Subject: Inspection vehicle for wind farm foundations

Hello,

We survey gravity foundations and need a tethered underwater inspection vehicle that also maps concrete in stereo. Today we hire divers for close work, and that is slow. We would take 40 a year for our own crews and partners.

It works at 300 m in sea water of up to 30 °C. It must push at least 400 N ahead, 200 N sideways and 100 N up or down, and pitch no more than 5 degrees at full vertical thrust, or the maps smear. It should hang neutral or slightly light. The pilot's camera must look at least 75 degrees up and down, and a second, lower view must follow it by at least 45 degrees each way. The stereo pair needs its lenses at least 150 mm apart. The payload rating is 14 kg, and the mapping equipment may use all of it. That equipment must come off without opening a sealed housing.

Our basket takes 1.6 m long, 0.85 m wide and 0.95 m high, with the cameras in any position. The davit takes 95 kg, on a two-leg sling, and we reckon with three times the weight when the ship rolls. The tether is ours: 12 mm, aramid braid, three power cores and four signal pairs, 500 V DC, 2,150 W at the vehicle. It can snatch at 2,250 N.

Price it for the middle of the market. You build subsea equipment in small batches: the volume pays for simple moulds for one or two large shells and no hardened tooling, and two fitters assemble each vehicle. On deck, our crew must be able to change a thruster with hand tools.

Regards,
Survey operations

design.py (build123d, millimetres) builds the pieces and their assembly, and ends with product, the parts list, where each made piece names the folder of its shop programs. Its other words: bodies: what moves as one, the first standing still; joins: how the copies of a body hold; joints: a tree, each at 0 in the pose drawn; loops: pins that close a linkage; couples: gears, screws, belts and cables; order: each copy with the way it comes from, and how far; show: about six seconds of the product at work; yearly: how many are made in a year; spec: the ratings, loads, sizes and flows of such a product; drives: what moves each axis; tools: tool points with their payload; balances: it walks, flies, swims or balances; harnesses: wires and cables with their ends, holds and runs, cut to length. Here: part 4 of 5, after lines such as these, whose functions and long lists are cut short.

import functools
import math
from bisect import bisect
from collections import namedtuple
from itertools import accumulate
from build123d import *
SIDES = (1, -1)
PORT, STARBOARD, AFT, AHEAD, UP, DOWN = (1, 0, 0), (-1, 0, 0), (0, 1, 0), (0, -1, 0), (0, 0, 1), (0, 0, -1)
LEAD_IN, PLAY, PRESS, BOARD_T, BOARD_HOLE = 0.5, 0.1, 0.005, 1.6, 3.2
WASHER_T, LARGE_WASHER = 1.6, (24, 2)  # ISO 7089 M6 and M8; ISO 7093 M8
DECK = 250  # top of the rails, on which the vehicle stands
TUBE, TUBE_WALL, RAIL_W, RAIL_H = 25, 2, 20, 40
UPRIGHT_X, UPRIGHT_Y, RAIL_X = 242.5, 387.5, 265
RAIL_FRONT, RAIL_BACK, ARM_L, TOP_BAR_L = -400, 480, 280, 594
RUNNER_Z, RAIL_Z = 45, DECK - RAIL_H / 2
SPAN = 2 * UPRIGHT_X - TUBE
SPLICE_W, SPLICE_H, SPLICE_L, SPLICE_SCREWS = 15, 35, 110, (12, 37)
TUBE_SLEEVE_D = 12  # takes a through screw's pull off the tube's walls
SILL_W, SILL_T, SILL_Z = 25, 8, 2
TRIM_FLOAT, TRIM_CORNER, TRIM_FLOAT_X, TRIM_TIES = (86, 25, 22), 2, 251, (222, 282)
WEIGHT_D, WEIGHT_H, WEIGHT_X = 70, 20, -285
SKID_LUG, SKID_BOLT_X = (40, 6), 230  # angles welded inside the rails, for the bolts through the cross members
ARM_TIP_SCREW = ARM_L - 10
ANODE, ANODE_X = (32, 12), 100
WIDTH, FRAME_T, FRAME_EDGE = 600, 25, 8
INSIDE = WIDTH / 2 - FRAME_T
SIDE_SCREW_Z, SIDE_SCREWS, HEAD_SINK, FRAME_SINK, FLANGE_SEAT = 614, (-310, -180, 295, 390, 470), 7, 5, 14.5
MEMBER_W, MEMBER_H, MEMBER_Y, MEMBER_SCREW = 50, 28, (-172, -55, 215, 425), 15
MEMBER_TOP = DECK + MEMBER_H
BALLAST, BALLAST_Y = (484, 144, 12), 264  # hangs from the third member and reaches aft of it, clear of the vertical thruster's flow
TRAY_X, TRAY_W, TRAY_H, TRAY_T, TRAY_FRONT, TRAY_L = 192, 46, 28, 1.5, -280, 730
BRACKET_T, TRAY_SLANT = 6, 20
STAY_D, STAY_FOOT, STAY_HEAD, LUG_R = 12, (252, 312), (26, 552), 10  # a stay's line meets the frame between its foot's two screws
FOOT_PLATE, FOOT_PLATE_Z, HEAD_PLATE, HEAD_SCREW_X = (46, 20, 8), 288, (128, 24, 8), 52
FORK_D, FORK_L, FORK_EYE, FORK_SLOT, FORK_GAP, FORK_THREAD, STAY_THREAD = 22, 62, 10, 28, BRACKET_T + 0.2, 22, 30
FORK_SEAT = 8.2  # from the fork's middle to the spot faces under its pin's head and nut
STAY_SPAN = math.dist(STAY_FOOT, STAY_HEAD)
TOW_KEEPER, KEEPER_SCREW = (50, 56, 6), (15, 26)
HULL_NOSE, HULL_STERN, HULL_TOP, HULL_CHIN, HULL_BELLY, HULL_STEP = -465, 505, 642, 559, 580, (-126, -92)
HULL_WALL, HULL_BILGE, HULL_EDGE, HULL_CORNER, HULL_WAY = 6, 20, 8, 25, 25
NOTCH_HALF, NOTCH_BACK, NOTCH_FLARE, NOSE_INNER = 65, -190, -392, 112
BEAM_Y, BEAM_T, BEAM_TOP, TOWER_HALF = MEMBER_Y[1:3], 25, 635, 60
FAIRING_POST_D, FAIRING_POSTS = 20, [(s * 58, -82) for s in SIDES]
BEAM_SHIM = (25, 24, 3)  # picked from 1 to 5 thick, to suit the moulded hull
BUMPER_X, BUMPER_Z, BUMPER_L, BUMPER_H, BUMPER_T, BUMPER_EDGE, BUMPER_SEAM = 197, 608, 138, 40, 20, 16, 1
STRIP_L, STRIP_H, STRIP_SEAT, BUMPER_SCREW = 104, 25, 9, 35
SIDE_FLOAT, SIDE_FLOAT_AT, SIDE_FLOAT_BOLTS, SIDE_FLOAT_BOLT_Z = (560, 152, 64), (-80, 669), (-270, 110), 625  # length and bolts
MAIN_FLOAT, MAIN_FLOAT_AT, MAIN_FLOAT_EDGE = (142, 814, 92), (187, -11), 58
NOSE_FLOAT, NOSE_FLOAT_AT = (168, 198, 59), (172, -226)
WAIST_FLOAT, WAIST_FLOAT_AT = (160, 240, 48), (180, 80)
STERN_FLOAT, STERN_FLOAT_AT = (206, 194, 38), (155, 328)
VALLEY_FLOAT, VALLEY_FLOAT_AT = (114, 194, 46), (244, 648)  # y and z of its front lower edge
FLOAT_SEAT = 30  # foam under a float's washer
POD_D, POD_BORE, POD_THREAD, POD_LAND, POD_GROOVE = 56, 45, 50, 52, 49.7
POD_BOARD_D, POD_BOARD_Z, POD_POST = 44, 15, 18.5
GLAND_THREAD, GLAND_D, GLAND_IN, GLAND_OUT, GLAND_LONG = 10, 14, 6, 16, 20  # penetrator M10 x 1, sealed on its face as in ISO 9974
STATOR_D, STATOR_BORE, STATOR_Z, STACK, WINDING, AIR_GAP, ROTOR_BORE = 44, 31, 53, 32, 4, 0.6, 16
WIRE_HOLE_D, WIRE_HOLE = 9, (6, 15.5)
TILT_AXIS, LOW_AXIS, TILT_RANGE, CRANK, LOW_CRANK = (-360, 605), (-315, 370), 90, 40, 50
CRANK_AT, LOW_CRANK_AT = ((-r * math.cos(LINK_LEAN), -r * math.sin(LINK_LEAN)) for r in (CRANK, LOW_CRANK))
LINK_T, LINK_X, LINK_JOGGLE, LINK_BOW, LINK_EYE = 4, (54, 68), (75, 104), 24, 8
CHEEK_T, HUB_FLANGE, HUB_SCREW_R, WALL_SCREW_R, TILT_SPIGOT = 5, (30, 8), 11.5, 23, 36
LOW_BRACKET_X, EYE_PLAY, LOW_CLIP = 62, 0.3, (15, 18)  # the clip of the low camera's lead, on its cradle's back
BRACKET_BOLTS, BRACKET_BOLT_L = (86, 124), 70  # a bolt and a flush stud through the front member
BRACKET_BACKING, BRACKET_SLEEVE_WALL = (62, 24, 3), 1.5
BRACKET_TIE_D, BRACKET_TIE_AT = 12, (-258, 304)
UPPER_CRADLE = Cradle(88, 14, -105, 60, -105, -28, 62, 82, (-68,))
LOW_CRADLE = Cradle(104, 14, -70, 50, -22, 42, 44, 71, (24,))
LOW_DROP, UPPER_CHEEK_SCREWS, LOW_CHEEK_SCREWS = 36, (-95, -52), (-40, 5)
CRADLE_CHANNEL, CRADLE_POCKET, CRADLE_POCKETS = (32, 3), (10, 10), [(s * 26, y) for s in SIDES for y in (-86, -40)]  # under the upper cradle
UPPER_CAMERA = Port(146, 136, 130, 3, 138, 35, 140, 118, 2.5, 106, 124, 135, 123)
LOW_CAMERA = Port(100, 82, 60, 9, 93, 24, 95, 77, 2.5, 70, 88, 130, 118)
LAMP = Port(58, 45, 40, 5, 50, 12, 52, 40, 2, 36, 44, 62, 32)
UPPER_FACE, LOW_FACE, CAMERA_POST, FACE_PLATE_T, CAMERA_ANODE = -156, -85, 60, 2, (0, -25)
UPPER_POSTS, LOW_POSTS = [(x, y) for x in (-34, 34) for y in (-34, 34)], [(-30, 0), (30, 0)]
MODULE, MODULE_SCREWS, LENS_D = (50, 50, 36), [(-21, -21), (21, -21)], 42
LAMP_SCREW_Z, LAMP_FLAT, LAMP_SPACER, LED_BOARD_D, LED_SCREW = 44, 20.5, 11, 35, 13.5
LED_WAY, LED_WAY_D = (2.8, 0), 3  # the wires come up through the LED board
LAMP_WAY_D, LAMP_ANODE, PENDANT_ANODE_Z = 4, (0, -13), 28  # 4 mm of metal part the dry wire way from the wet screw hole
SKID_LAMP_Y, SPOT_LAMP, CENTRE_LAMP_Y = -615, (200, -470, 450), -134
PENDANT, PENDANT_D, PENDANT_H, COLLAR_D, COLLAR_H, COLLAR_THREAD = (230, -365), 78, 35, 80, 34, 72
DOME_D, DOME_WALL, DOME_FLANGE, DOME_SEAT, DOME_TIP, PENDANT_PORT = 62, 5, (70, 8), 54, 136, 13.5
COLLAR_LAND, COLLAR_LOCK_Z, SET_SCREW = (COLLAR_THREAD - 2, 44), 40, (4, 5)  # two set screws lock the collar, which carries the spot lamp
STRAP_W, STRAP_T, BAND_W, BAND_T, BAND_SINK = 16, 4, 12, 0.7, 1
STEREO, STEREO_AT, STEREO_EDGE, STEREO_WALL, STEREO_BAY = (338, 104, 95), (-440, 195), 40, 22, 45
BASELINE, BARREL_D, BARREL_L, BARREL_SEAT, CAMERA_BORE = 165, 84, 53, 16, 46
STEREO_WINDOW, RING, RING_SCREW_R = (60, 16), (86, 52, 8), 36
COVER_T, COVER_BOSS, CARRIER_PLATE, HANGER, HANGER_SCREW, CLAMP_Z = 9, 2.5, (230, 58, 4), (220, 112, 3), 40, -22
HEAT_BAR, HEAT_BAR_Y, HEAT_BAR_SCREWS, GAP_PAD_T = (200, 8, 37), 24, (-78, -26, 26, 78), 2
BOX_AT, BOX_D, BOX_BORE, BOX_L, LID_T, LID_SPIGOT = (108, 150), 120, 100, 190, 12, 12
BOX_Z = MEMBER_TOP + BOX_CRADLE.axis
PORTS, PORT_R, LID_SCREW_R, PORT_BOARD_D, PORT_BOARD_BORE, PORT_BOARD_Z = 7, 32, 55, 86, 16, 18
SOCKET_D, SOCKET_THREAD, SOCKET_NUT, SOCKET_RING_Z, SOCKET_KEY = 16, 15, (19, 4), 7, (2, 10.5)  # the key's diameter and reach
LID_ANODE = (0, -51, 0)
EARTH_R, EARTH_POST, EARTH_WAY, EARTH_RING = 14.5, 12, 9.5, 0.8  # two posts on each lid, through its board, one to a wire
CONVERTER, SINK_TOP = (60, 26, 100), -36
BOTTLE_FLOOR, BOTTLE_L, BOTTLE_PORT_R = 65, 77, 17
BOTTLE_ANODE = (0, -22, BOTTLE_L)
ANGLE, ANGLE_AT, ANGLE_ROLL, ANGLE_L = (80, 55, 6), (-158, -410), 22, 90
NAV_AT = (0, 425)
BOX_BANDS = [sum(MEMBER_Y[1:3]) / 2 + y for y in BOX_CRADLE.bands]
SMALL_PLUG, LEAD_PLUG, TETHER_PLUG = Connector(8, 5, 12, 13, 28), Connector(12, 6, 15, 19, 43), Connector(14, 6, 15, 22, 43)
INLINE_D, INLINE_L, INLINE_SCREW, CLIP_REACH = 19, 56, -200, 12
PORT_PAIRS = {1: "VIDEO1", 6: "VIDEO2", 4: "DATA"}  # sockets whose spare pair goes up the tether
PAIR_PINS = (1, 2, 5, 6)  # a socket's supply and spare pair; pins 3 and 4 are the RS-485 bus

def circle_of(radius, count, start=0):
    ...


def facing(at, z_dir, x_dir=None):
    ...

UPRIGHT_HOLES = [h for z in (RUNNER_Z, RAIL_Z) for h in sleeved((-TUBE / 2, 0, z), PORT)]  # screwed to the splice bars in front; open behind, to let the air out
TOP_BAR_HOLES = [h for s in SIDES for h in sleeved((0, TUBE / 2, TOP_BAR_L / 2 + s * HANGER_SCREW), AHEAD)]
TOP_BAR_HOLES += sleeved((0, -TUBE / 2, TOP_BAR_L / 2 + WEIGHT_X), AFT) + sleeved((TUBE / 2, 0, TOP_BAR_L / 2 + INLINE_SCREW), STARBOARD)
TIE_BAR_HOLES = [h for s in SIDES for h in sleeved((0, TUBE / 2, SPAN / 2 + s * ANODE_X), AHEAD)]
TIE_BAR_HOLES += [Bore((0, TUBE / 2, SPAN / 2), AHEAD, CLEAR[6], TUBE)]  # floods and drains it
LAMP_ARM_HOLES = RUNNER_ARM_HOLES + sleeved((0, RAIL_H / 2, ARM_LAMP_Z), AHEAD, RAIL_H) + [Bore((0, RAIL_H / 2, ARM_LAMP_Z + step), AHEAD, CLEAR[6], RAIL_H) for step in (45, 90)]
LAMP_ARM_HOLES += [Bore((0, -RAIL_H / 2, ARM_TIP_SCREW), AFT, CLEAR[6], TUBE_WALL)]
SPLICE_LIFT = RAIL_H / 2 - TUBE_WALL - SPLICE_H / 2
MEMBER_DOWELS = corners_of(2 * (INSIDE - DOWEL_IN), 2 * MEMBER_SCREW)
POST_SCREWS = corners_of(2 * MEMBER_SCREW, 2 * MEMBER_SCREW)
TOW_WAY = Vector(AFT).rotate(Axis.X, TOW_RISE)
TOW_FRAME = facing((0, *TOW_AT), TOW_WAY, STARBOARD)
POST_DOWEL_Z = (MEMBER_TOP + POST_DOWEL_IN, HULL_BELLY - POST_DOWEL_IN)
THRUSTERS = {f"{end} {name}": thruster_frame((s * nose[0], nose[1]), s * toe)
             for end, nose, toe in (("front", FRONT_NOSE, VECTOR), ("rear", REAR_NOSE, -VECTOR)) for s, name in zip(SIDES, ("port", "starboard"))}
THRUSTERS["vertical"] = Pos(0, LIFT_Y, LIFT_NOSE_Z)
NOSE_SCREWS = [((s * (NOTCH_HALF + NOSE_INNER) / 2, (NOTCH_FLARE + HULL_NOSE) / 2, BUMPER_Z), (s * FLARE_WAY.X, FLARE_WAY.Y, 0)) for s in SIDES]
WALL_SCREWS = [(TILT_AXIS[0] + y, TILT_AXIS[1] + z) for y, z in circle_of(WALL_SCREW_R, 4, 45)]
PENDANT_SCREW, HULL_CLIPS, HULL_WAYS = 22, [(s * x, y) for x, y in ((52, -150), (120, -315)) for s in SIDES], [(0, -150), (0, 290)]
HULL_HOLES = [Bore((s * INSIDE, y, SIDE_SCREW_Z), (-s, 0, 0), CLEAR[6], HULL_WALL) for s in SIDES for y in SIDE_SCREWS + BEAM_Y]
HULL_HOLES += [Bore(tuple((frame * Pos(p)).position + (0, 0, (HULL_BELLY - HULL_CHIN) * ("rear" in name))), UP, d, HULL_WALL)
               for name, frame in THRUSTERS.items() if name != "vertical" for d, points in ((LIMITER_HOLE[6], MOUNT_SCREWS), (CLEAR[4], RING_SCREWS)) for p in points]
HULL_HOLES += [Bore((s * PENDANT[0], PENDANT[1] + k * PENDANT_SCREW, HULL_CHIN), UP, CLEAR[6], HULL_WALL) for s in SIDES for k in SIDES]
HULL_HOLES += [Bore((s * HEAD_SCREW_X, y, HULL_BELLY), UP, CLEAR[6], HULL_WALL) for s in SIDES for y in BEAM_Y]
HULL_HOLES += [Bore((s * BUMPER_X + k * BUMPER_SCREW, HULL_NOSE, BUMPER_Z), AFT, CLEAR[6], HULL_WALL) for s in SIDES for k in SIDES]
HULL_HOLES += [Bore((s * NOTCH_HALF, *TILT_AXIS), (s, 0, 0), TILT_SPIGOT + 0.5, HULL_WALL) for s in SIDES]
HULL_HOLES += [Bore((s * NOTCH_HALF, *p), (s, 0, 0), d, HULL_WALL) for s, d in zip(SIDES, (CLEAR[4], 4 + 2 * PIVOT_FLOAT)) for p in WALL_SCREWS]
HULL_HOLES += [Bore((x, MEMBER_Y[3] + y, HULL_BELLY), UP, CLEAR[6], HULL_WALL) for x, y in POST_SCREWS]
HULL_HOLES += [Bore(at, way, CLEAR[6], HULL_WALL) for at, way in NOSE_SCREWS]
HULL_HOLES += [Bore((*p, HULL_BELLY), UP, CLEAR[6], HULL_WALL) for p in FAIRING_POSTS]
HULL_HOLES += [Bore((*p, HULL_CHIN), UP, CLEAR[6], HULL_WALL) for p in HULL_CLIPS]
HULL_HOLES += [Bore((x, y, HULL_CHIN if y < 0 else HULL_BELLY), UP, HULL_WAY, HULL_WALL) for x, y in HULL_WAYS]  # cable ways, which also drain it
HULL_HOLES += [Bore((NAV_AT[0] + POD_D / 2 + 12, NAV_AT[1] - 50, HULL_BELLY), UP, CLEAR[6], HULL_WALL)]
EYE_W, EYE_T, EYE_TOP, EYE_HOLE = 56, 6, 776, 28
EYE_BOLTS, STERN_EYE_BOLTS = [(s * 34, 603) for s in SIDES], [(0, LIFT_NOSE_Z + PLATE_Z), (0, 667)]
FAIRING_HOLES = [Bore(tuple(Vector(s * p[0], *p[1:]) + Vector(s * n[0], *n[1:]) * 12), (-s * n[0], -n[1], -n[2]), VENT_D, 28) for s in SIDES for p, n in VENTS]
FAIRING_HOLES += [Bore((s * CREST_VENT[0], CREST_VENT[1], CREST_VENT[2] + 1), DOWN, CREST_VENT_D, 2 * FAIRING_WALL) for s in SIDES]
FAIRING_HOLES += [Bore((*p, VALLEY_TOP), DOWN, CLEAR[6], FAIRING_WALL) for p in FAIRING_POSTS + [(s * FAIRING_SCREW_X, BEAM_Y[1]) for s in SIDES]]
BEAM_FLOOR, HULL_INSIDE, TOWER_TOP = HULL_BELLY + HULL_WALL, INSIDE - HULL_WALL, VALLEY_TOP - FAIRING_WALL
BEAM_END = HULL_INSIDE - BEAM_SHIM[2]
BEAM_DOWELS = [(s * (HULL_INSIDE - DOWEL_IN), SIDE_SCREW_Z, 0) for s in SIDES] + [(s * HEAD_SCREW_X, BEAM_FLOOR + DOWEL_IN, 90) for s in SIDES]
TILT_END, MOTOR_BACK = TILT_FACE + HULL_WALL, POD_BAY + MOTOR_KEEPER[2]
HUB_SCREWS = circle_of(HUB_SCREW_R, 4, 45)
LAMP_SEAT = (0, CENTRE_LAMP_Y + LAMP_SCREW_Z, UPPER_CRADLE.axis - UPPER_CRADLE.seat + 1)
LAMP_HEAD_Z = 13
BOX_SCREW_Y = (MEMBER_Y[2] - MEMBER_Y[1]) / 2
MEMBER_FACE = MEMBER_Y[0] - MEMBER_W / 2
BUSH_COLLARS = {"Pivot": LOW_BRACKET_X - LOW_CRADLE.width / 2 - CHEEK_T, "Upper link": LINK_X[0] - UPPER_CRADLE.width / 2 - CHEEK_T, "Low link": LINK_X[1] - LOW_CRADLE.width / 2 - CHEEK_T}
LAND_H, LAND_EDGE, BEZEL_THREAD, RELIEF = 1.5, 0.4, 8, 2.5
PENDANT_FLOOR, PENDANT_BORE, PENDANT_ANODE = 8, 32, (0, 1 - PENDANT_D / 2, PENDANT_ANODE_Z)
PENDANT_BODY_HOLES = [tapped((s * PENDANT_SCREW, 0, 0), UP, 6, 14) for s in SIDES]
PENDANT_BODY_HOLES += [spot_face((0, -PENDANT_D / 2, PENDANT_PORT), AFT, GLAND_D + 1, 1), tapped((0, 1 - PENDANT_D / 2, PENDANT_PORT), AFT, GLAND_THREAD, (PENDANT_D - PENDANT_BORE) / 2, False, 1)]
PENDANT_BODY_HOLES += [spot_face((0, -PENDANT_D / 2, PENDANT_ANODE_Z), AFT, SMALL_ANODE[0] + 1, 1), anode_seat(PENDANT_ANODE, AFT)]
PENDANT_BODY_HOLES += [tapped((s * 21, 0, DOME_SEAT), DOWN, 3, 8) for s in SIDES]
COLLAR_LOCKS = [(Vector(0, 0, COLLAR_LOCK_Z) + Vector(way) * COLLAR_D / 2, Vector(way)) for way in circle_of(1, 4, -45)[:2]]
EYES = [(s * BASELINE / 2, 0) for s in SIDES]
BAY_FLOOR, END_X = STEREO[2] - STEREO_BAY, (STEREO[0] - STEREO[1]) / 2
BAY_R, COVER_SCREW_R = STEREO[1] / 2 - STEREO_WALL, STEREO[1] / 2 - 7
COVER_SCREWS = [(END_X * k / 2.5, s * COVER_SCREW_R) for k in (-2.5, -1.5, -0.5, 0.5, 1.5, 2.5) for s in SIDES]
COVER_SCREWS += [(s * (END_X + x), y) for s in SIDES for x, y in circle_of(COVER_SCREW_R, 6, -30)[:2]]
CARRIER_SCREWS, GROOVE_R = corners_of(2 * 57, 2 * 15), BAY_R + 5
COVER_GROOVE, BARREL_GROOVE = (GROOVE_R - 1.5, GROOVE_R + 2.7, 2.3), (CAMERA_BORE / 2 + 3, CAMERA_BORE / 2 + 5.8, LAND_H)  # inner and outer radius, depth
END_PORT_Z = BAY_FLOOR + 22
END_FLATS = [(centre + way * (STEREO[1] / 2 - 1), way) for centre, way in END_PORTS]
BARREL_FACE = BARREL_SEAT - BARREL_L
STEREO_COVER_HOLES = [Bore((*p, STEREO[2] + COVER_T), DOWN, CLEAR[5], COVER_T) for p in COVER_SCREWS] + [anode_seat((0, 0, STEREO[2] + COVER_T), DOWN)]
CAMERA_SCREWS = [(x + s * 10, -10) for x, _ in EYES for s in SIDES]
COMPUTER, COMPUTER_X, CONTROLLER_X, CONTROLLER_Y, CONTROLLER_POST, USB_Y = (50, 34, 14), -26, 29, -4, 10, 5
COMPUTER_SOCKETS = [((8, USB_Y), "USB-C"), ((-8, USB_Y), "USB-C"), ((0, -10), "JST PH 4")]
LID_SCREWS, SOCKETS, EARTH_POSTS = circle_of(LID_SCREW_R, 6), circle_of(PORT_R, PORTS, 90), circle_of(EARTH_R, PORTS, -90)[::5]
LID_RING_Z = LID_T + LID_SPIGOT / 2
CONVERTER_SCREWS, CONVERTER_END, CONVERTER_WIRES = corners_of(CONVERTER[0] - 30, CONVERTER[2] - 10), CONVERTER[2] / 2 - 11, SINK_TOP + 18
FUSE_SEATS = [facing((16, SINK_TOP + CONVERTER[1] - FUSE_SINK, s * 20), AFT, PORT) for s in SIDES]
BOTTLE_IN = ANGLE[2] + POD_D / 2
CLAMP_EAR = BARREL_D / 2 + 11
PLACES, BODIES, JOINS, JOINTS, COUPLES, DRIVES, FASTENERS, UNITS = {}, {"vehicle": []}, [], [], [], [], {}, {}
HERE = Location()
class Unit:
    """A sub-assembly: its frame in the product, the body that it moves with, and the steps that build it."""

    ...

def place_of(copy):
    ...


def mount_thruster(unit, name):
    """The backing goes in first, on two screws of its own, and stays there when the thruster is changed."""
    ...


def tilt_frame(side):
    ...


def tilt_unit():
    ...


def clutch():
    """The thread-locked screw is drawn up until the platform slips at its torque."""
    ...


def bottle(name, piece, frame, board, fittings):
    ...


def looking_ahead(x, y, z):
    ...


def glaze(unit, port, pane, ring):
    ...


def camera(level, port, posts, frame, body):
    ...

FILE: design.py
def lamp(name, frame, can="Lamp body", ring="Lamp bezel", body="vehicle"):
    unit = Unit(name, frame, body)
    shell = unit.put(can)
    unit.put("Penetrator", UP, Pos(0, 0, LAMP.length))
    unit.anode((*LAMP_ANODE, LAMP.length), UP, "Small anode")
    unit.put("LED board", DOWN, facing((0, 0, LAMP.floor), DOWN, STARBOARD))
    unit.wired = unit.screws("Button", 3, 8, [(s * LED_SCREW, 0, LAMP.floor - BOARD_T) for s in SIDES], DOWN)[0]
    unit.put("Reflector", DOWN, join=(shell, "press"))
    return glaze(unit, LAMP, "Lamp window", ring)

def pendant(side, name):
    unit = Unit(f"{name} pendant", facing((side * PENDANT[0], PENDANT[1], HULL_CHIN), DOWN, (0, side, 0)))
    unit.put("Pendant body")
    unit.put("Penetrator", AHEAD, facing((0, 1 - PENDANT_D / 2, PENDANT_PORT), AHEAD))
    unit.anode(PENDANT_ANODE, AHEAD, "Small anode")
    holder = unit.put("Bulb holder")
    unit.wired = unit.screws("Button", 3, 8, [(*h.at[:2], DOME_SEAT + 2) for h in PENDANT_BODY_HOLES[-2:]], UP)[0]
    unit.put("Bulb", join=(holder, "clamp"))  # by its pins, in the holder's spring contacts
    unit.o_ring(DOME_D - 2, 2, 0, 0, DOME_SEAT - LAND_H / 2)
    unit.put("Glass dome")
    unit.put("Pendant collar", UP, facing((0, 0, 0), UP, (side, 0, 0)))
    for _, way in COLLAR_LOCKS:
        unit.put("Set screw", way * side, facing(way * side * (COLLAR_LAND[0] / 2 + SET_SCREW[1]) + (0, 0, COLLAR_LOCK_Z), way * side), 10)
    return unit


def stereo_unit():
    unit = Unit("stereo camera", looking_ahead(0, *STEREO_AT))
    unit.put("Stereo housing")
    unit.ports = [unit.put(fitting, way, facing(seat, way)) for fitting, (seat, way) in zip(("Long penetrator", "Long socket", "Long socket"), END_FLATS)]
    rack, back = Unit("stereo rack", unit.frame), BAY_FLOOR + CARRIER_PLATE[2]
    rack.put("Camera carrier")
    bar = rack.put("Heat bar", UP, Pos(0, HEAT_BAR_Y, back))
    rack.screws("Countersunk", 3, 12, [(x, HEAT_BAR_Y, BAY_FLOOR) for x in HEAT_BAR_SCREWS], DOWN)
    rack.put("Gap pad", UP, Pos(0, HEAT_BAR_Y, back + HEAT_BAR[2]), join=(bar, "glue"))
    rack.put("Stereo camera", DOWN, [Pos(*p) for p in EYES])
    rack.screws("Cap", 3, 8, [(*p, back) for p in CAMERA_SCREWS], UP)
    rack.put("Computer", UP, Pos(COMPUTER_X, 0, back))
    rack.screws("Cap", 3, 16, [(COMPUTER_X + s * POD_POST, 0, back + COMPUTER[2] - 1.5) for s in SIDES], UP)
    rack.put("Standoff M3x10", UP, [Pos(CONTROLLER_X + s * POD_POST, CONTROLLER_Y, back) for s in SIDES])
    unit.fit(rack, UP)
    unit.screws("Cap", 4, 12, [(*p, back) for p in CARRIER_SCREWS], UP)
    unit.put("Lamp control board", UP, Pos(CONTROLLER_X, CONTROLLER_Y, back + CONTROLLER_POST))
    unit.wired = unit.screws("Cap", 3, 8, [(CONTROLLER_X + s * POD_POST, CONTROLLER_Y, back + CONTROLLER_POST + BOARD_T) for s in SIDES], UP)[0]
    unit.put("Cover O-ring", "opened", Pos(0, 0, STEREO[2] - COVER_GROOVE[2] / 2))
    unit.put("Stereo cover")
    unit.screws("Cap", 5, 20, [(*p, STEREO[2] + COVER_T) for p in COVER_SCREWS], UP)
    unit.anode(STEREO_COVER_HOLES[-1].at, UP)
    for x, _ in EYES:
        unit.o_ring(CAMERA_BORE + 6, 2, x, 0, BARREL_SEAT + LAND_H / 2)
        barrel = unit.put("Port barrel", DOWN, Pos(x, 0))
        unit.put("Pipe clamp", DOWN, Pos(x, 0, CLAMP_Z), join=(barrel, "clamp"))
        unit.screws("Button", 6, 20, [(x + s * CLAMP_EAR, -3, CLAMP_Z) for s in SIDES], AHEAD)
        unit.o_ring(STEREO_WINDOW[0], 2, x, 0, BARREL_FACE + STEREO_WINDOW[1] / 2)
        unit.put("Stereo window", DOWN, Pos(x, 0))
        unit.put("Window ring", DOWN, Pos(x, 0))
        unit.screws("Cap", 4, 70, [(x + u, v, BARREL_FACE - RING[2] + 4) for u, v in circle_of(RING_SCREW_R, 6)], DOWN)
    unit.put("Stereo hanger", AFT, unit.frame.inverse() * Pos(0, 0, DECK - HANGER[2]))
    unit.screws("Button", 6, 10, [(x, STEREO[1] / 2 + HANGER[2], CLAMP_Z) for x, _ in EYES], AFT)
    return unit


def junction_box():
    box = Unit("junction box", looking_ahead(*BOX_AT, BOX_Z))
    tube = box.put("Box tube")
    power = Unit("converter block", box.frame)
    power.put("Heat bridge", join=(tube, "glue"))
    converter = power.put("Converter", AFT)
    power.put("Feed fuse", AFT, FUSE_SEATS, 20, join=(converter, "press"))  # its blades are pushed into the holder's spring contacts
    power.screws("Cap", 3, 10, [(x, SINK_TOP + 4, z) for x, z in CONVERTER_SCREWS], AFT)
    box.fit(power, UP)
    for side, end, centre in ((1, "rear", "Tether socket"), (-1, "front", "Vent plug")):
        out, face = (0, 0, side), side * (BOX_L / 2 + LID_T)
        lid = Unit(f"{end} lid", box.frame * facing((0, 0, face), (0, 0, -side), (-side, 0, 0)))
        lid.put("Box lid")
        lid.put(centre, DOWN, facing((0, 0, 0), DOWN))
        sockets = []
        for k, (x, y) in enumerate(SOCKETS, 1):
            port = Unit(f"{end} socket {k}", lid.frame * facing((x, y, 0), DOWN, (-x, -y, 0)))
            sockets.append(port.put("Bulkhead socket"))
            port.o_ring(SOCKET_D - 3, 1.5, 0, 0, -SOCKET_RING_Z)
            lid.fit(port, UP, 60)
        lid.nuts([(*p, 0) for p in SOCKETS], DOWN, "Socket nut")
        lid.anode(LID_ANODE, DOWN)
        # With the nuts off, the board comes out with its seven sockets. It is soldered on their pins, which aren't drawn
        lid.put(f"{end.title()} port board", UP, Pos(0, 0, PORT_BOARD_Z), join=(*sockets, "solder"))
        lid.put("Earth post", UP, [Pos(*p, LID_T) for p in EARTH_POSTS])
        lid.screws("Cap", 4, 8, [(*p, LID_T + EARTH_POST + EARTH_RING) for p in EARTH_POSTS], UP)
        lid.o_ring(BOX_BORE - 5, 3, 0, 0, LID_RING_Z)
        box.fit(lid, out)
        box.screws("Cap", 4, 20, [(*p, face) for p in LID_SCREWS], out)
    return box


def stay(side, y):
    foot, head = (Vector(side * x, y, z) for x, z in (STAY_FOOT, STAY_HEAD))
    axis = (head - foot).normalized()
    unit = Unit(f"stay {len(PLACES.get('Stay rod', [])) + 1}", facing(foot, axis, Vector(AFT).cross(axis)))
    unit.put("Stay rod", UP, Pos(0, 0, STAY_SPAN / 2))
    for end, way in ((HERE, DOWN), (facing((0, 0, STAY_SPAN), DOWN, PORT), UP)):
        unit.put("Thin nut M12", way, end * Pos(0, 0, FORK_L - FORK_EYE))
        unit.put("Stay fork", way, end)
    return unit


def stay_bracket(lug, lug_place, plate, plate_place):
    unit = Unit(f"{lug.lower()} {len(PLACES.get(lug, [])) + 1}")  # TIG welded
    unit.put(lug, Plane(plate_place).z_dir, lug_place, join=(unit.put(plate, UP, plate_place), "weld"))
    return unit


def across(x, y, z):
    """For a piece whose z runs to port, with its x aft and its y up."""
    return facing((x, y, z), PORT, AFT)


def forward(x, y, z):
    """For a piece whose z runs ahead, with its x to port and its y up."""
    return facing((x, y, z), AHEAD, PORT)


def clip_loop(d):
    return facing((-CLIP_REACH - d / 2, 0, d / 2 + 2), AFT)


def skid():
    unit = Unit("skid")  # TIG welded
    posts = {(s, k): unit.put("Upright", UP, facing((s * UPRIGHT_X, k * UPRIGHT_Y, 0), UP, (s, 0, 0))) for s in SIDES for k in SIDES}
    for k in SIDES:
        unit.put("Sill", DOWN, across(-SPAN / 2, k * UPRIGHT_Y, SILL_Z + SILL_T / 2), join=(posts[1, k], posts[-1, k], "weld"))
    unit.put("Tie bar", UP, across(-SPAN / 2, UPRIGHT_Y, DECK - TUBE / 2), join=(posts[1, 1], posts[-1, 1], "weld"))
    for s in SIDES:
        for z in (RUNNER_Z, RAIL_Z):
            rail = unit.put("Runner", (s, 0, 0), forward(s * RAIL_X, RAIL_BACK, z), join=(posts[s, 1], posts[s, -1], "weld"))
            unit.put("Splice bar", AHEAD, forward(s * RAIL_X, RAIL_FRONT + SPLICE_L / 2, z + SPLICE_LIFT), join=(rail, "weld"))
        unit.put("Skid lug", UP, [facing((s * (RAIL_X - RAIL_W / 2), y, DECK), (0, -s, 0), (-s, 0, 0)) for y in MEMBER_Y[::3]], join=(rail, "weld"))
    bar = unit.put("Top bar", UP, across(-TOP_BAR_L / 2, -UPRIGHT_Y, DECK + TUBE / 2), join=(posts[1, -1], posts[-1, -1], "weld"))
    unit.put("Bottle angle", UP, ANGLE_FRAME, join=(bar, "weld"))
    for piece, z in (("Runner arm", RUNNER_Z), ("Lamp arm", RAIL_Z)):
        unit.put(piece, AHEAD, [forward(s * RAIL_X, RAIL_FRONT, z) for s in SIDES])
        unit.screws("Button", 6, 16, [(s * RAIL_X, RAIL_FRONT - y, z + RAIL_H / 2) for s in SIDES for y in SPLICE_SCREWS], UP)
    for tube, holes, piece in (("Top bar", TOP_BAR_HOLES, "Bar sleeve"), ("Tie bar", TIE_BAR_HOLES, "Bar sleeve"), ("Upright", UPRIGHT_HOLES, "Bar sleeve"), ("Lamp arm", LAMP_ARM_HOLES, "Arm sleeve")):
        places = [place for place in PLACES[tube] if tube != "Upright" or place.position.Y < 0]
        for seat in (place * facing(h.at, h.along) for place in places for h in holes if h.d > TUBE_SLEEVE_D):
            unit.put(piece, -Plane(seat).z_dir, seat, 45)
    for s in SIDES:
        unit.screws("Button", 6, 40, [(s * SPAN / 2, -UPRIGHT_Y, z) for z in (RUNNER_Z, RAIL_Z)], (-s, 0, 0))
    tips = [(s * RAIL_X, RAIL_FRONT - ARM_TIP_SCREW) for s in SIDES]
    unit.screws("Button", 6, 10, [(*p, DECK - RAIL_H) for p in tips], DOWN)
    unit.nuts([(*p, DECK - RAIL_H + TUBE_WALL) for p in tips], UP, then=[(0, -40, 0)])
    block = unit.put("Trim float", UP, Pos(TRIM_FLOAT_X, -UPRIGHT_Y, DECK + TUBE))
    unit.put("Trim tie", "tied", [across(x, -UPRIGHT_Y, DECK) for x in TRIM_TIES], join=(block, bar, "tie"))
    unit.put("Trim weight", UP, Pos(WEIGHT_X, -UPRIGHT_Y, DECK + TUBE))
    unit.screws("Cap", 6, 45, [(WEIGHT_X, -UPRIGHT_Y, DECK + TUBE + WEIGHT_H - HEAD_SINK)], UP)
    unit.nuts([(WEIGHT_X, -UPRIGHT_Y, DECK)], DOWN)
    anodes = [(s * ANODE_X, UPRIGHT_Y) for s in SIDES]
    unit.put("Zinc anode", DOWN, [facing((*p, DECK - TUBE), DOWN) for p in anodes], 40)
    unit.screws("Cap", 6, 45, [(*p, DECK - TUBE - ANODE[1]) for p in anodes], DOWN, travel=110)
    unit.nuts([(*p, DECK) for p in anodes], UP)
    unit.fit(stereo_unit(), AHEAD)
    unit.screws("Button", 6, 40, [(s * HANGER_SCREW, -UPRIGHT_Y, DECK + TUBE) for s in SIDES], UP)
    for s, name in NAMED_SIDES:
        seat = (s * RAIL_X, SKID_LAMP_Y + LAMP_SCREW_Z)
        unit.put("Lamp spacer", DOWN, Pos(*seat, DECK - RAIL_H - LAMP_SPACER), 30)
        unit.fit(lamp(f"{name} skid lamp", looking_ahead(s * RAIL_X, SKID_LAMP_Y, DECK - RAIL_H - LAMP_SPACER - LAMP_FLAT), "Black lamp body"), DOWN, 40)
        unit.screws("Button", 6, 60, [(*seat, DECK)], UP)
    payload = unit.fit(bottle("payload bottle", "Payload bottle", ANGLE_FRAME * facing((BOTTLE_IN, BOTTLE_IN, -10), UP, STARBOARD), "Lamp control board", ["Penetrator", *["Small socket"] * 4]), UP)
    unit.anode(payload.at(*BOTTLE_ANODE), tuple(payload.way(UP)), "Small anode")
    unit.put("Bottle tie", "tied", [payload.frame * facing((0, 0, z), UP, STARBOARD) for z in (32, 52)], join=("Payload bottle-1", "Bottle angle-1", "tie"))
    for pod in (payload, UNITS["stereo camera"]):
        pod.plugs = {k: unit.put("Small plug", Plane(place_of(port)).z_dir, place_of(port), 10) for k, port in enumerate(pod.ports) if k}
    screw = facing((INLINE_SCREW, -UPRIGHT_Y - TUBE / 2, DECK + TUBE / 2), AHEAD, STARBOARD)
    clip = unit.put("Connector clip", AHEAD, screw)
    unit.put("Inline connector", DOWN, screw * clip_loop(INLINE_D), 60, join=(clip, "clamp"))
    unit.screws("Button", 6, 35, [screw.position - (0, 2, 0)], AHEAD)
    unit.nuts([screw.position + (0, TUBE, 0)], AFT)
    return unit


NAMED_SIDES = tuple(zip(SIDES, ("port", "starboard")))
ANGLE_FRAME = forward(ANGLE_AT[0], ANGLE_AT[1] + ANGLE_L, DECK + TUBE) * Rot(0, 0, ANGLE_ROLL)
UPPER, LOW = Pos(0, *TILT_AXIS), Pos(0, *LOW_AXIS)


def hull_unit():
    unit = Unit("hull")
    unit.put("Hull")
    for s, name in NAMED_SIDES:
        seat = forward(s * BUMPER_X, HULL_NOSE, BUMPER_Z)
        bumper = unit.put("Bumper", AHEAD, seat)
        unit.screws("Flanged", 6, 20, [(s * BUMPER_X + k * BUMPER_SCREW, HULL_NOSE - STRIP_SEAT + 4, BUMPER_Z) for k in SIDES], AHEAD)
        unit.nuts([(s * BUMPER_X + k * BUMPER_SCREW, HULL_NOSE + HULL_WALL, BUMPER_Z) for k in SIDES], AFT)
        unit.put("Bumper strip", AHEAD, seat * across(0, 0, 0), join=(bumper, "glue"))
        unit.fit(pendant(s, name), DOWN)
        unit.screws("Flanged", 6, 16, [(s * PENDANT[0], PENDANT[1] + k * PENDANT_SCREW, HULL_CHIN + HULL_WALL) for k in SIDES], UP)
    for at, way in NOSE_SCREWS:
        unit.screws("Flanged", 6, 16, [at], -Vector(way))
        unit.nuts([Vector(at) + Vector(way) * HULL_WALL], way)
    unit.fit(tilt_unit(), [(24, 0, 0), (0, 225, 0), (-60, 0, 0), (0, 0, 200)])
    idle = Unit("idle pivot", tilt_frame(-1))
    idle.put("Pivot block")
    idle.put("Tilt stub", body="camera platform")
    unit.fit(idle, STARBOARD, 40)
    unit.put("Pivot washer", PORT, [facing((-NOTCH_HALF, *p), PORT) for p in WALL_SCREWS], 40)
    for s, washer in zip(SIDES, (0, 1)):
        unit.screws("Flanged", 4, 16, [(s * NOTCH_HALF + washer, *p) for p in WALL_SCREWS], (-s, 0, 0), travel=40)
    for y, piece, eye, bolts in ((BEAM_Y[1], "Rear beam", "Stern eye", STERN_EYE_BOLTS), (BEAM_Y[0], "Front beam", "Lifting eye", EYE_BOLTS)):
        member = Unit(piece.lower(), forward(0, y, 0))
        member.put(piece)
        member.put("Cross dowel", UP, [Pos(x, z) * Rot(0, 0, turn) for x, z, turn in BEAM_DOWELS])
        member.put("Beam sleeve", UP, [Pos(*p, -BEAM_T / 2) for p in bolts])
        member.put(eye, UP, Pos(0, 0, BEAM_T / 2))
        member.screws("Cap", 8, 45, [(*p, BEAM_T / 2 + EYE_T) for p in bolts], UP)
        member.lock_nuts([(*p, -BEAM_T / 2) for p in bolts], DOWN)
        unit.fit(member, UP)
        unit.put("Beam shim", UP, [across(s * (BEAM_END + BEAM_SHIM[2] / 2), y, SIDE_SCREW_Z) for s in SIDES])
        unit.fit(stay_bracket("Stay head", forward(0, y, 0), "Head plate", facing((0, y, HULL_BELLY), DOWN, PORT)), DOWN, 40)
        unit.screws("Cap", 6, 50, [(s * HEAD_SCREW_X, y, HULL_BELLY - HEAD_PLATE[2]) for s in SIDES], DOWN)
    mount_thruster(unit, "vertical")
    unit.put("Fairing post", UP, [Pos(*p, BEAM_FLOOR) for p in FAIRING_POSTS])
    unit.screws("Flanged", 6, 25, [(*p, HULL_BELLY) for p in FAIRING_POSTS], DOWN)
    for name in list(THRUSTERS)[:4]:
        mount_thruster(unit, name)
    post = Unit("tow post")
    post.put("Tow post", UP, across(0, 0, 0))
    for s in SIDES:
        post.put("Cross dowel", (s, 0, 0), [facing((s * MEMBER_SCREW, MEMBER_Y[3] + k * MEMBER_SCREW, z), (s, 0, 0), UP) for k in SIDES for z in POST_DOWEL_Z])
    unit.fit(post, DOWN)
    unit.screws("Flanged", 6, 35, [(x, MEMBER_Y[3] + y, BEAM_FLOOR) for x, y in POST_SCREWS], UP, then=[(0, -20, 0)])
    unit.fit(bottle("navigation pod", "Navigation pod", forward(*NAV_AT, BEAM_FLOOR + POD_D / 2 + 2), "Navigation board", ["Penetrator", "Depth sensor", "Stud anode"]), UP)
    screw = HULL_HOLES[-1].at[:2]
    unit.put("Pod clip", "opened", Pos(*screw, BEAM_FLOOR), join=("Navigation pod-1", "clamp"))
    unit.screws("Button", 6, 16, [(*screw, BEAM_FLOOR + 2)], UP)
    unit.nuts([(*screw, HULL_BELLY)], DOWN)
    unit.put("Grommet", "opened", [Pos(h.at) for h in HULL_HOLES if h.d == HULL_WAY])  # folded into their holes
    unit.put("Cable clip", DOWN, [facing((x, y, HULL_CHIN), DOWN, (x, 0, 0)) for x, y in HULL_CLIPS], 10)
    unit.screws("Button", 6, 16, [(*p, HULL_CHIN - 2) for p in HULL_CLIPS], DOWN)
    unit.nuts([(*p, HULL_CHIN + HULL_WALL) for p in HULL_CLIPS], UP)
    return unit


def platform(name, frame, level, cheeks, size, drop, screws):
    unit = Unit(name, frame, name)
    unit.put(f"{level} cradle", UP, Pos(0, 0, -drop))
    for s, cheek in zip(SIDES, cheeks):
        unit.put(cheek, (s, 0, 0), across(s * (size.width + CHEEK_T) / 2 - CHEEK_T / 2, 0, 0))
        unit.screws("Button", 5, 20, [(s * (size.width / 2 + CHEEK_T), y, size.base / 2 - drop) for y in screws], (s, 0, 0))
    return unit


def pivot(unit, bush, at, side, eye, length, body):
    """A thread-locked screw clamps a stepped bush to the cheek; the eye turns on the bush, under the head."""
    unit.screws("Button", 5, length, [(at[0] + side * (BUSH_COLLARS[bush] + eye + EYE_PLAY), *at[1:])], (side, 0, 0), body)


UPPER_PIN, LOW_PIN = ((-size.width / 2 - CHEEK_T, axis[0] + y, axis[1] + z) for size, axis, (y, z) in ((UPPER_CRADLE, TILT_AXIS, CRANK_AT), (LOW_CRADLE, LOW_AXIS, LOW_CRANK_AT)))


def camera_platforms(unit):
    upper = platform("camera platform", UPPER, "Upper", ("Drive cheek", "Upper cheek"), UPPER_CRADLE, 0, UPPER_CHEEK_SCREWS)
    seat = CRADLE_CHANNEL[1] - LAMP_SPACER
    upper.put("Lamp spacer", DOWN, Pos(*LAMP_SEAT[:2], seat))
    upper.fit(lamp("centre lamp", UPPER * looking_ahead(0, CENTRE_LAMP_Y, seat - LAMP_FLAT), ring="Centre bezel", body=upper.body), DOWN)
    upper.screws("Flanged", 6, 30, [(*LAMP_SEAT[:2], LAMP_HEAD_Z)], UP)
    linked = Unit("platform with link")
    linked.fit(upper, UP)
    linked.put("Upper link bush", STARBOARD, facing(UPPER_PIN, STARBOARD), body=upper.body)
    down = (Vector(0, *LOW_PIN[1:]) - Vector(0, *UPPER_PIN[1:])).normalized()
    linked.put("Tilt link", STARBOARD, facing((-LINK_X[0], *UPPER_PIN[1:]), down.cross(Vector(STARBOARD)), down), body="link")
    pivot(linked, "Upper link", UPPER_PIN, -1, LINK_T, 16, upper.body)

    low = platform("low platform", LOW, "Low", ("Low cheek", "Low cheek"), LOW_CRADLE, LOW_DROP, LOW_CHEEK_SCREWS)
    low.put("Cable clip", AFT, facing((LOW_CLIP[0], LOW_CRADLE.back, LOW_CLIP[1] - LOW_DROP), AFT, UP))
    low.screws("Button", 6, 16, [(LOW_CLIP[0], LOW_CRADLE.back + 2, LOW_CLIP[1] - LOW_DROP)], AFT)
    low.fit(camera("Low", LOW_CAMERA, LOW_POSTS, LOW * looking_ahead(0, LOW_FACE, LOW_CRADLE.axis - LOW_DROP), low.body), UP)
    low.put("Low band clamp", "opened", forward(0, LOW_CRADLE.bands[0], LOW_CRADLE.axis - LOW_DROP), join=("Low housing-1", "Low cradle-1", "clamp"))
    linked.put("Low link bush", PORT, facing(LOW_PIN, STARBOARD), 20, body=low.body)
    linked.fit(low, PORT)
    pivot(linked, "Low link", LOW_PIN, -1, LINK_T, 20, low.body)
    for s, name in NAMED_SIDES:
        at = (s * (LOW_CRADLE.width / 2 + CHEEK_T), *LOW_AXIS)
        linked.put("Pivot bush", (s, 0, 0), facing(at, (s, 0, 0)), 20, body=low.body)
        linked.put(f"{name.title()} bracket", (s, 0, 0), facing((0, MEMBER_FACE, DECK + MEMBER_H / 2), (0, 0, s), (s, 0, 0)))
        pivot(linked, "Pivot", at, s, BRACKET_T, 16, low.body)
    linked.put("Bracket tie", DOWN, across(0, *BRACKET_TIE_AT), 60)
    for s in SIDES:
        linked.screws("Cap", 6, 20, [(s * (LOW_BRACKET_X + BRACKET_T), *BRACKET_TIE_AT)], (s, 0, 0))
    bolts, studs = ([Vector(s * x, MEMBER_FACE - BRACKET_T, DECK + MEMBER_H / 2) for s in SIDES] for x in BRACKET_BOLTS)
    behind = Vector(AFT) * (BRACKET_T + MEMBER_W)
    linked.put("Bracket stud", AFT, [facing(p, AHEAD) for p in studs], 20)
    unit.fit(linked, AHEAD)
    unit.screws("Button", 6, BRACKET_BOLT_L, bolts, AHEAD)
    unit.put("Bracket backing", AFT, [facing((bolt + stud) / 2 + behind, AFT, PORT) for bolt, stud in zip(bolts, studs)], 20)
    unit.nuts([p + behind + (0, BRACKET_BACKING[2], 0) for p in bolts + studs], AFT, "Lock nut M6")
    unit.screws("Cap", 4, 12, [upper.at(-UPPER_CRADLE.width / 2, *p) for p in HUB_SCREWS], PORT, upper.body)
    unit.steps += clutch().steps
    unit.fit(camera("Upper", UPPER_CAMERA, UPPER_POSTS, UPPER * looking_ahead(0, UPPER_FACE, UPPER_CRADLE.axis), upper.body), UP)
    unit.put("Upper band clamp", "opened", UPPER * forward(0, UPPER_CRADLE.bands[0], UPPER_CRADLE.axis), body=upper.body, join=("Upper housing-1", "Upper cradle-1", "clamp"))


def lower_deck():
    unit = Unit("lower deck")
    unit.members = [unit.put("Front member", UP, Pos(0, MEMBER_Y[0], DECK)), *unit.put("Cross member", UP, [Pos(0, y, DECK) for y in MEMBER_Y[1:]])]
    unit.put("Bracket sleeve", AHEAD, [facing((s * x, MEMBER_FACE, DECK + MEMBER_H / 2), AFT) for s in SIDES for x in BRACKET_BOLTS])
    unit.put("Cross dowel", UP, [Pos(x, y + v, DECK + MEMBER_H / 2) for y in MEMBER_Y for x, v in MEMBER_DOWELS])
    bolts = [(s * SKID_BOLT_X, MEMBER_Y[2]) for s in SIDES]
    unit.put("Ballast plate", DOWN, Pos(0, BALLAST_Y, DECK - BALLAST[2]))
    unit.put("Member sleeve", UP, [Pos(*p, DECK) for p in bolts])
    unit.put("Large washer M8", UP, [Pos(*p, MEMBER_TOP) for p in bolts], 20)
    unit.screws("Cap", 8, 40, [(*p, MEMBER_TOP + LARGE_WASHER[1]) for p in bolts], UP)
    unit.put("Cable tray", UP, [looking_ahead(s * TRAY_X, TRAY_FRONT, MEMBER_TOP) for s in SIDES])
    unit.screws("Button", 6, 20, [(s * TRAY_X, y, MEMBER_TOP + TRAY_T) for s in SIDES for y in MEMBER_Y], UP)
    unit.put("Cable clip", UP, facing((-BOX_AT[0], MEMBER_Y[0], MEMBER_TOP), UP, STARBOARD))
    unit.screws("Button", 6, 20, [(-BOX_AT[0], MEMBER_Y[0], MEMBER_TOP + 2)], UP)
    unit.put("Box cradle", UP, Pos(BOX_AT[0], MEMBER_Y[1] + BOX_SCREW_Y, MEMBER_TOP))
    unit.screws("Flanged", 6, 20, [(BOX_AT[0], y, MEMBER_TOP + 4) for y in MEMBER_Y[1:3]], UP)
    unit.fit(junction_box(), UP)
    unit.put("Box band clamp", "opened", [looking_ahead(BOX_AT[0], y, BOX_Z) for y in BOX_BANDS], join=("Box tube-1", "Box cradle-1", "clamp"))
    return unit


def vehicle():
    """Built from the hull down: the stays hang on it, the deck comes up to them, and the side frames close it."""
    unit = Unit("vehicle")
    unit.steps += hull_unit().steps
    for y in BEAM_Y:
        for s in SIDES:
            unit.fit(stay(s, y), (s, 0, -1), 60)
            unit.fit(stay_bracket("Stay foot", facing((0, y, 0), (0, -s, 0), (s, 0, 0)), "Foot plate", facing((s * INSIDE, y, FOOT_PLATE_Z), (-s, 0, 0), AFT)), (s, 0, -1), 60)
        pins = [(s * x, z) for s in SIDES for x, z in (STAY_FOOT, STAY_HEAD)]
        unit.screws("Flanged", 6, 25, [(x, y - FORK_SEAT, z) for x, z in pins], AHEAD)
        unit.nuts([(x, y + FORK_SEAT, z) for x, z in pins], AFT)
    unit.fit(lower_deck(), DOWN)
    unit.screws("Flanged", 6, 60, [(x, MEMBER_Y[3] + y, DECK) for x, y in POST_SCREWS], DOWN)
    for s, name in NAMED_SIDES:
        out, seat = (s, 0, 0), s * (WIDTH / 2 - FRAME_SINK)
        unit.put(f"{name.title()} frame", out, across(s * (INSIDE + FRAME_T / 2), 0, 0))
        unit.screws("Flanged", 6, 60, [(seat, y + k * MEMBER_SCREW, DECK + MEMBER_H / 2) for y in MEMBER_Y for k in SIDES] + [(seat, y, SIDE_SCREW_Z) for y in BEAM_Y], out)
        unit.screws("Flanged", 6, 30, [(seat, y + k * MEMBER_SCREW, FOOT_PLATE_Z) for y in BEAM_Y for k in SIDES], out)
        unit.screws("Flanged", 6, 35, [(seat, y, SIDE_SCREW_Z) for y in SIDE_SCREWS], out)
        unit.nuts([(s * HULL_INSIDE, y, SIDE_SCREW_Z) for y in SIDE_SCREWS[:-1]], (-s, 0, 0))
        unit.nuts([(s * HULL_INSIDE, SIDE_SCREWS[-1], SIDE_SCREW_Z)], (-s, 0, 0), then=[(-s * 80, 0, 0), (0, -80, 0)])
    camera_platforms(unit)
    for s, name in NAMED_SIDES:
        screw = Vector(s * SPOT_LAMP[0], SPOT_LAMP[1] + LAMP_SCREW_Z, SPOT_LAMP[2] + LAMP_FLAT)
        centre = Vector(s * PENDANT[0], PENDANT[1], screw.Z)
        out = (screw - centre).normalized()
        spot = lamp(f"{name} spot lamp", looking_ahead(s * SPOT_LAMP[0], *SPOT_LAMP[1:]))
        spot.put("Washer M6", AFT, facing((0, LAMP_FLAT, LAMP_SCREW_Z), AFT))
        strap = spot.put("Spot strap", AFT, spot.frame.inverse() * facing(centre + (0, 0, WASHER_T), out.cross(Vector(UP)), out))
        spot.put("Washer M6", AFT, facing((0, LAMP_FLAT + WASHER_T + STRAP_T, LAMP_SCREW_Z), AFT))
        spot.screws("Button", 6, 16, [(0, LAMP_FLAT + 2 * WASHER_T + STRAP_T, LAMP_SCREW_Z)], AFT)
        unit.fit(spot, AHEAD)
        unit.put("Spot band clamp", "opened", facing((centre.X, centre.Y, HULL_CHIN - PENDANT_H - COLLAR_H / 2), (0, 0, s), Vector(0, 0, s).cross(out)),
                 join=(strap, UNITS[f"{name} pendant"].has["Pendant collar"][0], "clamp"))
    return unit

def finish(unit):
    """Skid, plugs and tether; then, once the leads are laid, floats and fairing."""
    unit.fit(skid(), DOWN)
    bolts, seat = [(s * SKID_BOLT_X, y) for s in SIDES for y in MEMBER_Y[::3]], DECK - SKID_LUG[1] - WASHER_T
    for s in SIDES:
        unit.put("Member sleeve", [(0, 0, 2 * MEMBER_H), (s * 150, 0, 0)], [Pos(x, y, DECK) for x, y in bolts if s * x > 0])  # in through the side frame
    unit.put("Washer M8", DOWN, [Pos(*p, seat) for p in bolts], 40)
    unit.screws("Cap", 8, 50, [(*p, seat) for p in bolts], DOWN, travel=90)
    unit.lock_nuts([(*p, MEMBER_TOP) for p in bolts], UP)
    for end, out in (("front", AHEAD), ("rear", AFT)):
        lid = UNITS[f"{end} lid"]
        lid.plugs = [unit.put("Lead plug" if user else "Blanking plug", out, lid.frame * facing((*p, 0), DOWN), 12) for p, user in zip(SOCKETS, PORT_USERS[end])]
    tow = Unit("tether end", TOW_FRAME)  # it stays on the tether, whose plug passes through the post
    socket = tow.put("Tether termination")
    tow.put("Bend restrictor", join=(socket, "glue"))
    tow.put("Tether potting", "poured", join=(socket, "glue"))
    unit.fit(tow, TOW_WAY)
    unit.put("Tow keeper", [tuple(tow.way((0, 40, 0))), tuple(tow.way((0, 0, -60))), (0, -150, 0)], tow.frame)
    unit.screws("Flanged", 6, 20, [tow.at(s * KEEPER_SCREW[0], KEEPER_SCREW[1], -TOW_KEEPER[2]) for s in SIDES], -TOW_WAY, then=[(0, -190, 0), (-400, 0, 0)])  # in through the side frame
    unit.wired = unit.put("Tether plug", [(0, LEAD_PLUG.end, 0), (-BOX_AT[0], 0, 0)], place_of("Tether socket-1"))
    for s, name in NAMED_SIDES:
        floats = Unit(f"{name} floats")
        main = floats.put("Main float", UP, Pos(s * MAIN_FLOAT_AT[0], MAIN_FLOAT_AT[1], BEAM_TOP))
        for piece, size, (x, y) in (("Nose float", NOSE_FLOAT, NOSE_FLOAT_AT), ("Waist float", WAIST_FLOAT, WAIST_FLOAT_AT), ("Stern float", STERN_FLOAT, STERN_FLOAT_AT)):
            floats.put(piece, DOWN, Pos(s * x, y, BEAM_TOP - size[2]), join=(main, "glue"))
        floats.put("Valley float", (-s, 0, 0), across(s * (MAIN_FLOAT_AT[0] - (MAIN_FLOAT[0] + VALLEY_FLOAT[0]) / 2), *VALLEY_FLOAT_AT), join=(main, "glue"))
        unit.fit(floats, UP)
        unit.put("Side float", (s, 0, 0), facing((s * WIDTH / 2, *SIDE_FLOAT_AT), (s, 0, 0), AFT))
        for out, seats in ((UP, [(s * MAIN_FLOAT_AT[0], y, BEAM_TOP + FLOAT_SEAT) for y in BEAM_Y]),
                           ((s, 0, 0), [(s * (WIDTH / 2 + FLOAT_SEAT), y, SIDE_FLOAT_BOLT_Z) for y in SIDE_FLOAT_BOLTS])):
            unit.put("Float washer", out, [facing(p, out) for p in seats])
            unit.screws("Cap", 6, 45, [Vector(p) + Vector(out) * 2 for p in seats], out)
    unit.put("Fairing")
    seats = [Vector(h.at) + (0, 0, PLAY / 2) for h in FAIRING_HOLES[-4:]]  # the formed sheet is this much thicker on the flat
    unit.put("Float washer", UP, [Pos(p) for p in seats])
    unit.screws("Button", 6, 20, [p + (0, 0, 2) for p in seats], UP)
    return unit


# What each port of the junction box feeds, from the top one round
PORT_USERS = {"front": ["pendants", "upper camera", "tilt unit", "front port thruster", "payload bottle", "front starboard thruster", "low camera"],
              "rear": [None, "navigation pod", "vertical thruster", "rear starboard thruster", None, "rear port thruster", None]}
ROV = finish(vehicle())


# ---------------------------------------------------------------- wiring
# 500 V DC, 4.3 A: from the surface unit, which holds the stop button and the insulation monitor, down the tether to the converter and its input fuse.
#   The tether's earth lands on the rear lid first, and goes on by ring terminals to the front lid and last to the converter's case; no plug lies in its way.
#   The tube takes it from the twelve lid screws, whose seats and threads are bare.
# 48 V, 41 A: from the converter through a 25 A fuse to each port board, and through a fuse to each socket. The leads to the pods carry the RS-485 bus too.
#   Thrusters (6.3 A each, fused at 8 A) and tilt motor (0.3 A, fused at 1 A), with their Hall sensors, thermistors and encoder: a drive board in each pod.
#   Halogen pendants (1.6 A each): the front port board's dimmed socket. LED lamps (0.3 A each, held by their own boards): the lamp control boards in payload bottle and stereo housing.
#   Cameras (0.1 A each) and stereo computer (0.35 A): a twisted pair each up the tether. Gyro, compass and depth sensor: the navigation board.
# 12 V for gates and Hall sensors, and 3.3 V for logic, are made on each board; 5 V for the stereo cameras comes from the computer.
HARNESSES, LAMP_AMPS, COMPUTER_AMPS, EARTH_WIRE = [], 0.3, 0.35, "AWG18 PTFE green-yellow"
STEREO_AMPS, PAYLOAD_AMPS = (round(COMPUTER_AMPS + lamps * LAMP_AMPS, 2) for lamps in (2, 5))
COLOURS = ["red", "black", "white", "green", "orange", "blue", "brown", "yellow"]
SUPPLY, BUS, DIMMED, LED = ["+48V", "GND"], ["RS485_A", "RS485_B"], ["PORT1", "DIMMED"], ["+48V", "LAMP"]
VIDEO1, VIDEO2, DATA = ([f"{pair}_P", f"{pair}_N"] for pair in PORT_PAIRS.values())
SIGNALS, TETHER_POWER = BUS + VIDEO1 + VIDEO2 + DATA, [("HV_P", "brown", 4.3), ("HV_N", "blue", 4.3), ("PE", "green-yellow", 0)]


def end_on(unit, piece, by, at, out, k=0, row=PORT, **more):
    return {"on": unit.has[piece][k], "by": by, "at": unit.at(*at), "out": unit.way(out), "row": unit.way(row), **more}


def end_of(copy, by, z):
    """Where a cable or its tails leave a fitting along its axis."""
    frame = Plane(place_of(copy))
    return {"on": copy, "by": by, "at": list(frame.offset(z).origin), "out": list(frame.z_dir * math.copysign(1, z)), "row": list(frame.x_dir)}


def penetrator(unit, k):
    return (unit.ports or unit.has["Penetrator"])[k]


def tails(unit, k=0):
    return end_of(penetrator(unit, k), "lead", -GLAND_LONG if "Long penetrator" in unit.has else -GLAND_IN)


def pads(unit, board, ref, out=UP):
    return {"board": unit.has[f"{board} board"][0], "ref": ref, "out": unit.way(out)}


def glued(unit, piece, at, along):
    return {"by": "glue", "on": unit.has[piece][0], "at": unit.at(*at), "along": unit.way(along)}


def harness(name, after, ends, runs, cover=None, **wires):
    """A run lists ends by name, free lengths, points and holds."""
    holds = list({id(stop): stop for run in runs for stop in run if isinstance(stop, dict)}.values())
    ways = [[f"h{holds.index(stop)}" if isinstance(stop, dict) else stop for stop in run] for run in runs]
    HARNESSES.append({"name": name.capitalize(), "after": after, "ends": ends, "holds": {f"h{k}": hold for k, hold in enumerate(holds)},
                      "runs": [{"via": way, "cover": cover} if cover else way for way in ways], **wires})


def loom(unit, name, a, b, way, nets, size, amps, pins=range(1, 9), after=None, cover="twisted"):
    """Wires inside a housing."""
    harness(f"{unit.name} {name}", after or unit.wired, {"a": a, "b": b}, [["a", *[unit.at(*stop) if isinstance(stop, tuple) else stop for stop in way], "b"]], cover,
            wires=[[net, f"a.{k + 1}", f"b.{pins[k]}", f"AWG{26 if net in SIGNALS else size} PTFE {COLOURS[k]}", 0.02 if net in SIGNALS else amps] for k, net in enumerate(nets)])


def wire_drive(pod, motor, face, size, amps):
    phases, sensors = (end_on(pod, motor, "lead", (s * WIRE_HOLE[0], WIRE_HOLE[1] + 1, face), DOWN) for s in SIDES)
    loom(pod, "tails", tails(pod), pads(pod, "Drive", "J1"), [66, (3, -10, 35), (12, -6, 33), (14, -13, 30), (6, -16, 27)], SUPPLY + BUS, size, amps, after=pod.posts)
    loom(pod, "phases", phases, pads(pod, "Drive", "J2"), [face + 30, (2, 17, 34), (-10, 15, 33), (-11, 7, 30), (-3, 8, 28)], [f"PHASE_{p}" for p in "UVW"], size, amps,
         after=pod.posts, cover="sleeve")
    loom(pod, "sensors", sensors, pads(pod, "Drive", "J3"), [face + 30, (2, 11, 33), (11, 6, 33), (2, 0, 35), (-9, -5, 33)],
         ["+12V", "GND", *[f"HALL_{p}" for p in "UVW"], "AUX"], 28, 0.02, after=pod.posts, cover="sleeve")


def wire_housings():
    for name in THRUSTERS:
        wire_drive(UNITS[f"{name} thruster"], "Thruster stator", STATOR_Z - WINDING, 16, 6.3)
    wire_drive(UNITS["tilt unit"], "Tilt motor", MOTOR_BACK, 20, 0.3)
    for unit in UNITS.values():
        if "LED board" in unit.has:
            loom(unit, "tails", tails(unit), pads(unit, "LED", "J1", DOWN), [41, (-LED_WAY[0], 0, LAMP.floor + 3), (-LED_WAY[0], 0, LAMP.floor - 4)], LED, 24, LAMP_AMPS)
        if "Bulb holder" in unit.has:
            loom(unit, "tails", tails(unit), end_on(unit, "Bulb holder", "screw", (0, 0, DOME_SEAT), DOWN), [105, (0, 0, 16), (11, 5, 20), (0, 12, 25), (-11, 0, 30), (0, -9, 37)],
                 DIMMED, 20, 1.6, after=unit.has["Penetrator"][0])
    for level, port, video in (("upper", UPPER_CAMERA, VIDEO1), ("low", LOW_CAMERA, VIDEO2)):  # long enough to plug the module in outside the housing
        unit, socket = UNITS[f"{level} camera"], end_on(UNITS[f"{level} camera insert"], "Camera module", "JST PH 4", (0, 0, MODULE[2]), UP)
        coil = [(*p, port.floor - 5 - n) for n, p in enumerate(circle_of(20, 6, 90))]
        loom(unit, "tails", tails(unit), socket, [165, *coil], SUPPLY + video, 24, 0.1, after=unit.posts)
    nav, payload, stereo, rack = (UNITS[name] for name in ("navigation pod", "payload bottle", "stereo camera", "stereo rack"))
    loom(nav, "tails", tails(nav), pads(nav, "Navigation", "J1"), [102, (-9, -5, 56), (0, -17, 48), (10, -8, 42), (0, 0, 36)], SUPPLY + BUS, 26, 0.05, after=nav.posts)
    loom(nav, "depth sensor", tails(nav, 1), pads(nav, "Navigation", "J2"), [102, (3, 17, 56), (-11, 12, 48), (-3, 4, 42), (11, 8, 36)],
         ["+3V3", "GND", "SCL", "SDA"], 28, 0.01, after=nav.posts)
    for k, amps in enumerate((PAYLOAD_AMPS, STEREO_AMPS, *[LAMP_AMPS] * 3)):
        coil = [(*p, BOTTLE_FLOOR - 5 - 9 * n) for n, p in enumerate(circle_of(13 if k else 9, 4, 90 * k - 45))]
        loom(payload, f"tails {k + 1}", tails(payload, k), pads(payload, "Lamp control", f"J{k + 1}"), [101, *coil],
             SUPPLY + BUS + DATA if k < 2 else ["+48V", f"LAMP{k - 1}"], 24, amps, after=payload.posts)
    loom(stereo, "tails 1", tails(stereo), pads(stereo, "Lamp control", "J1"), [136], SUPPLY + BUS + DATA, 24, STEREO_AMPS)
    for k, channel, way in ((1, 1, [121]), (2, 3, [98, glued(stereo, "Stereo housing", (-60, 1.2 - BAY_R, END_PORT_Z), PORT), 95])):
        loom(stereo, f"tails {k + 1}", tails(stereo, k), pads(stereo, "Lamp control", f"J{channel + 2}"), way, ["+48V", f"LAMP{channel}"], 24, LAMP_AMPS)
    sockets = [end_on(rack, "Computer", kind, (COMPUTER_X + x, y, BAY_FLOOR + CARRIER_PLATE[2] + COMPUTER[2]), UP, row=AFT) for (x, y), kind in COMPUTER_SOCKETS]
    loom(stereo, "computer feed", sockets[2], pads(stereo, "Lamp control", "J2"), [65], SUPPLY + DATA, 24, COMPUTER_AMPS, PAIR_PINS)
    for k, (side, length) in enumerate(zip(SIDES, (100, 48))):
        plug = end_on(rack, "Stereo camera", "USB-C", (side * BASELINE / 2, USB_Y, BAY_FLOOR), UP, k, AFT, exit=rack.way((-side, 0, 0)))
        harness(f"stereo cable {k + 1}", stereo.wired, {"a": plug, "b": {**sockets[k], "exit": rack.way((side, 0, 0))}}, [["a", length, "b"]],
                cables=[{"kind": "USB cable", "d": 3, "from": "a", "to": "b", "amps": 0.6}])


def earth_ring(lid, k):
    x, y = EARTH_POSTS[k]
    return end_on(lid, "Earth post", "ring M4", (x, y, LID_T + EARTH_POST), (-y / EARTH_R, x / EARTH_R, 0), k, UP)
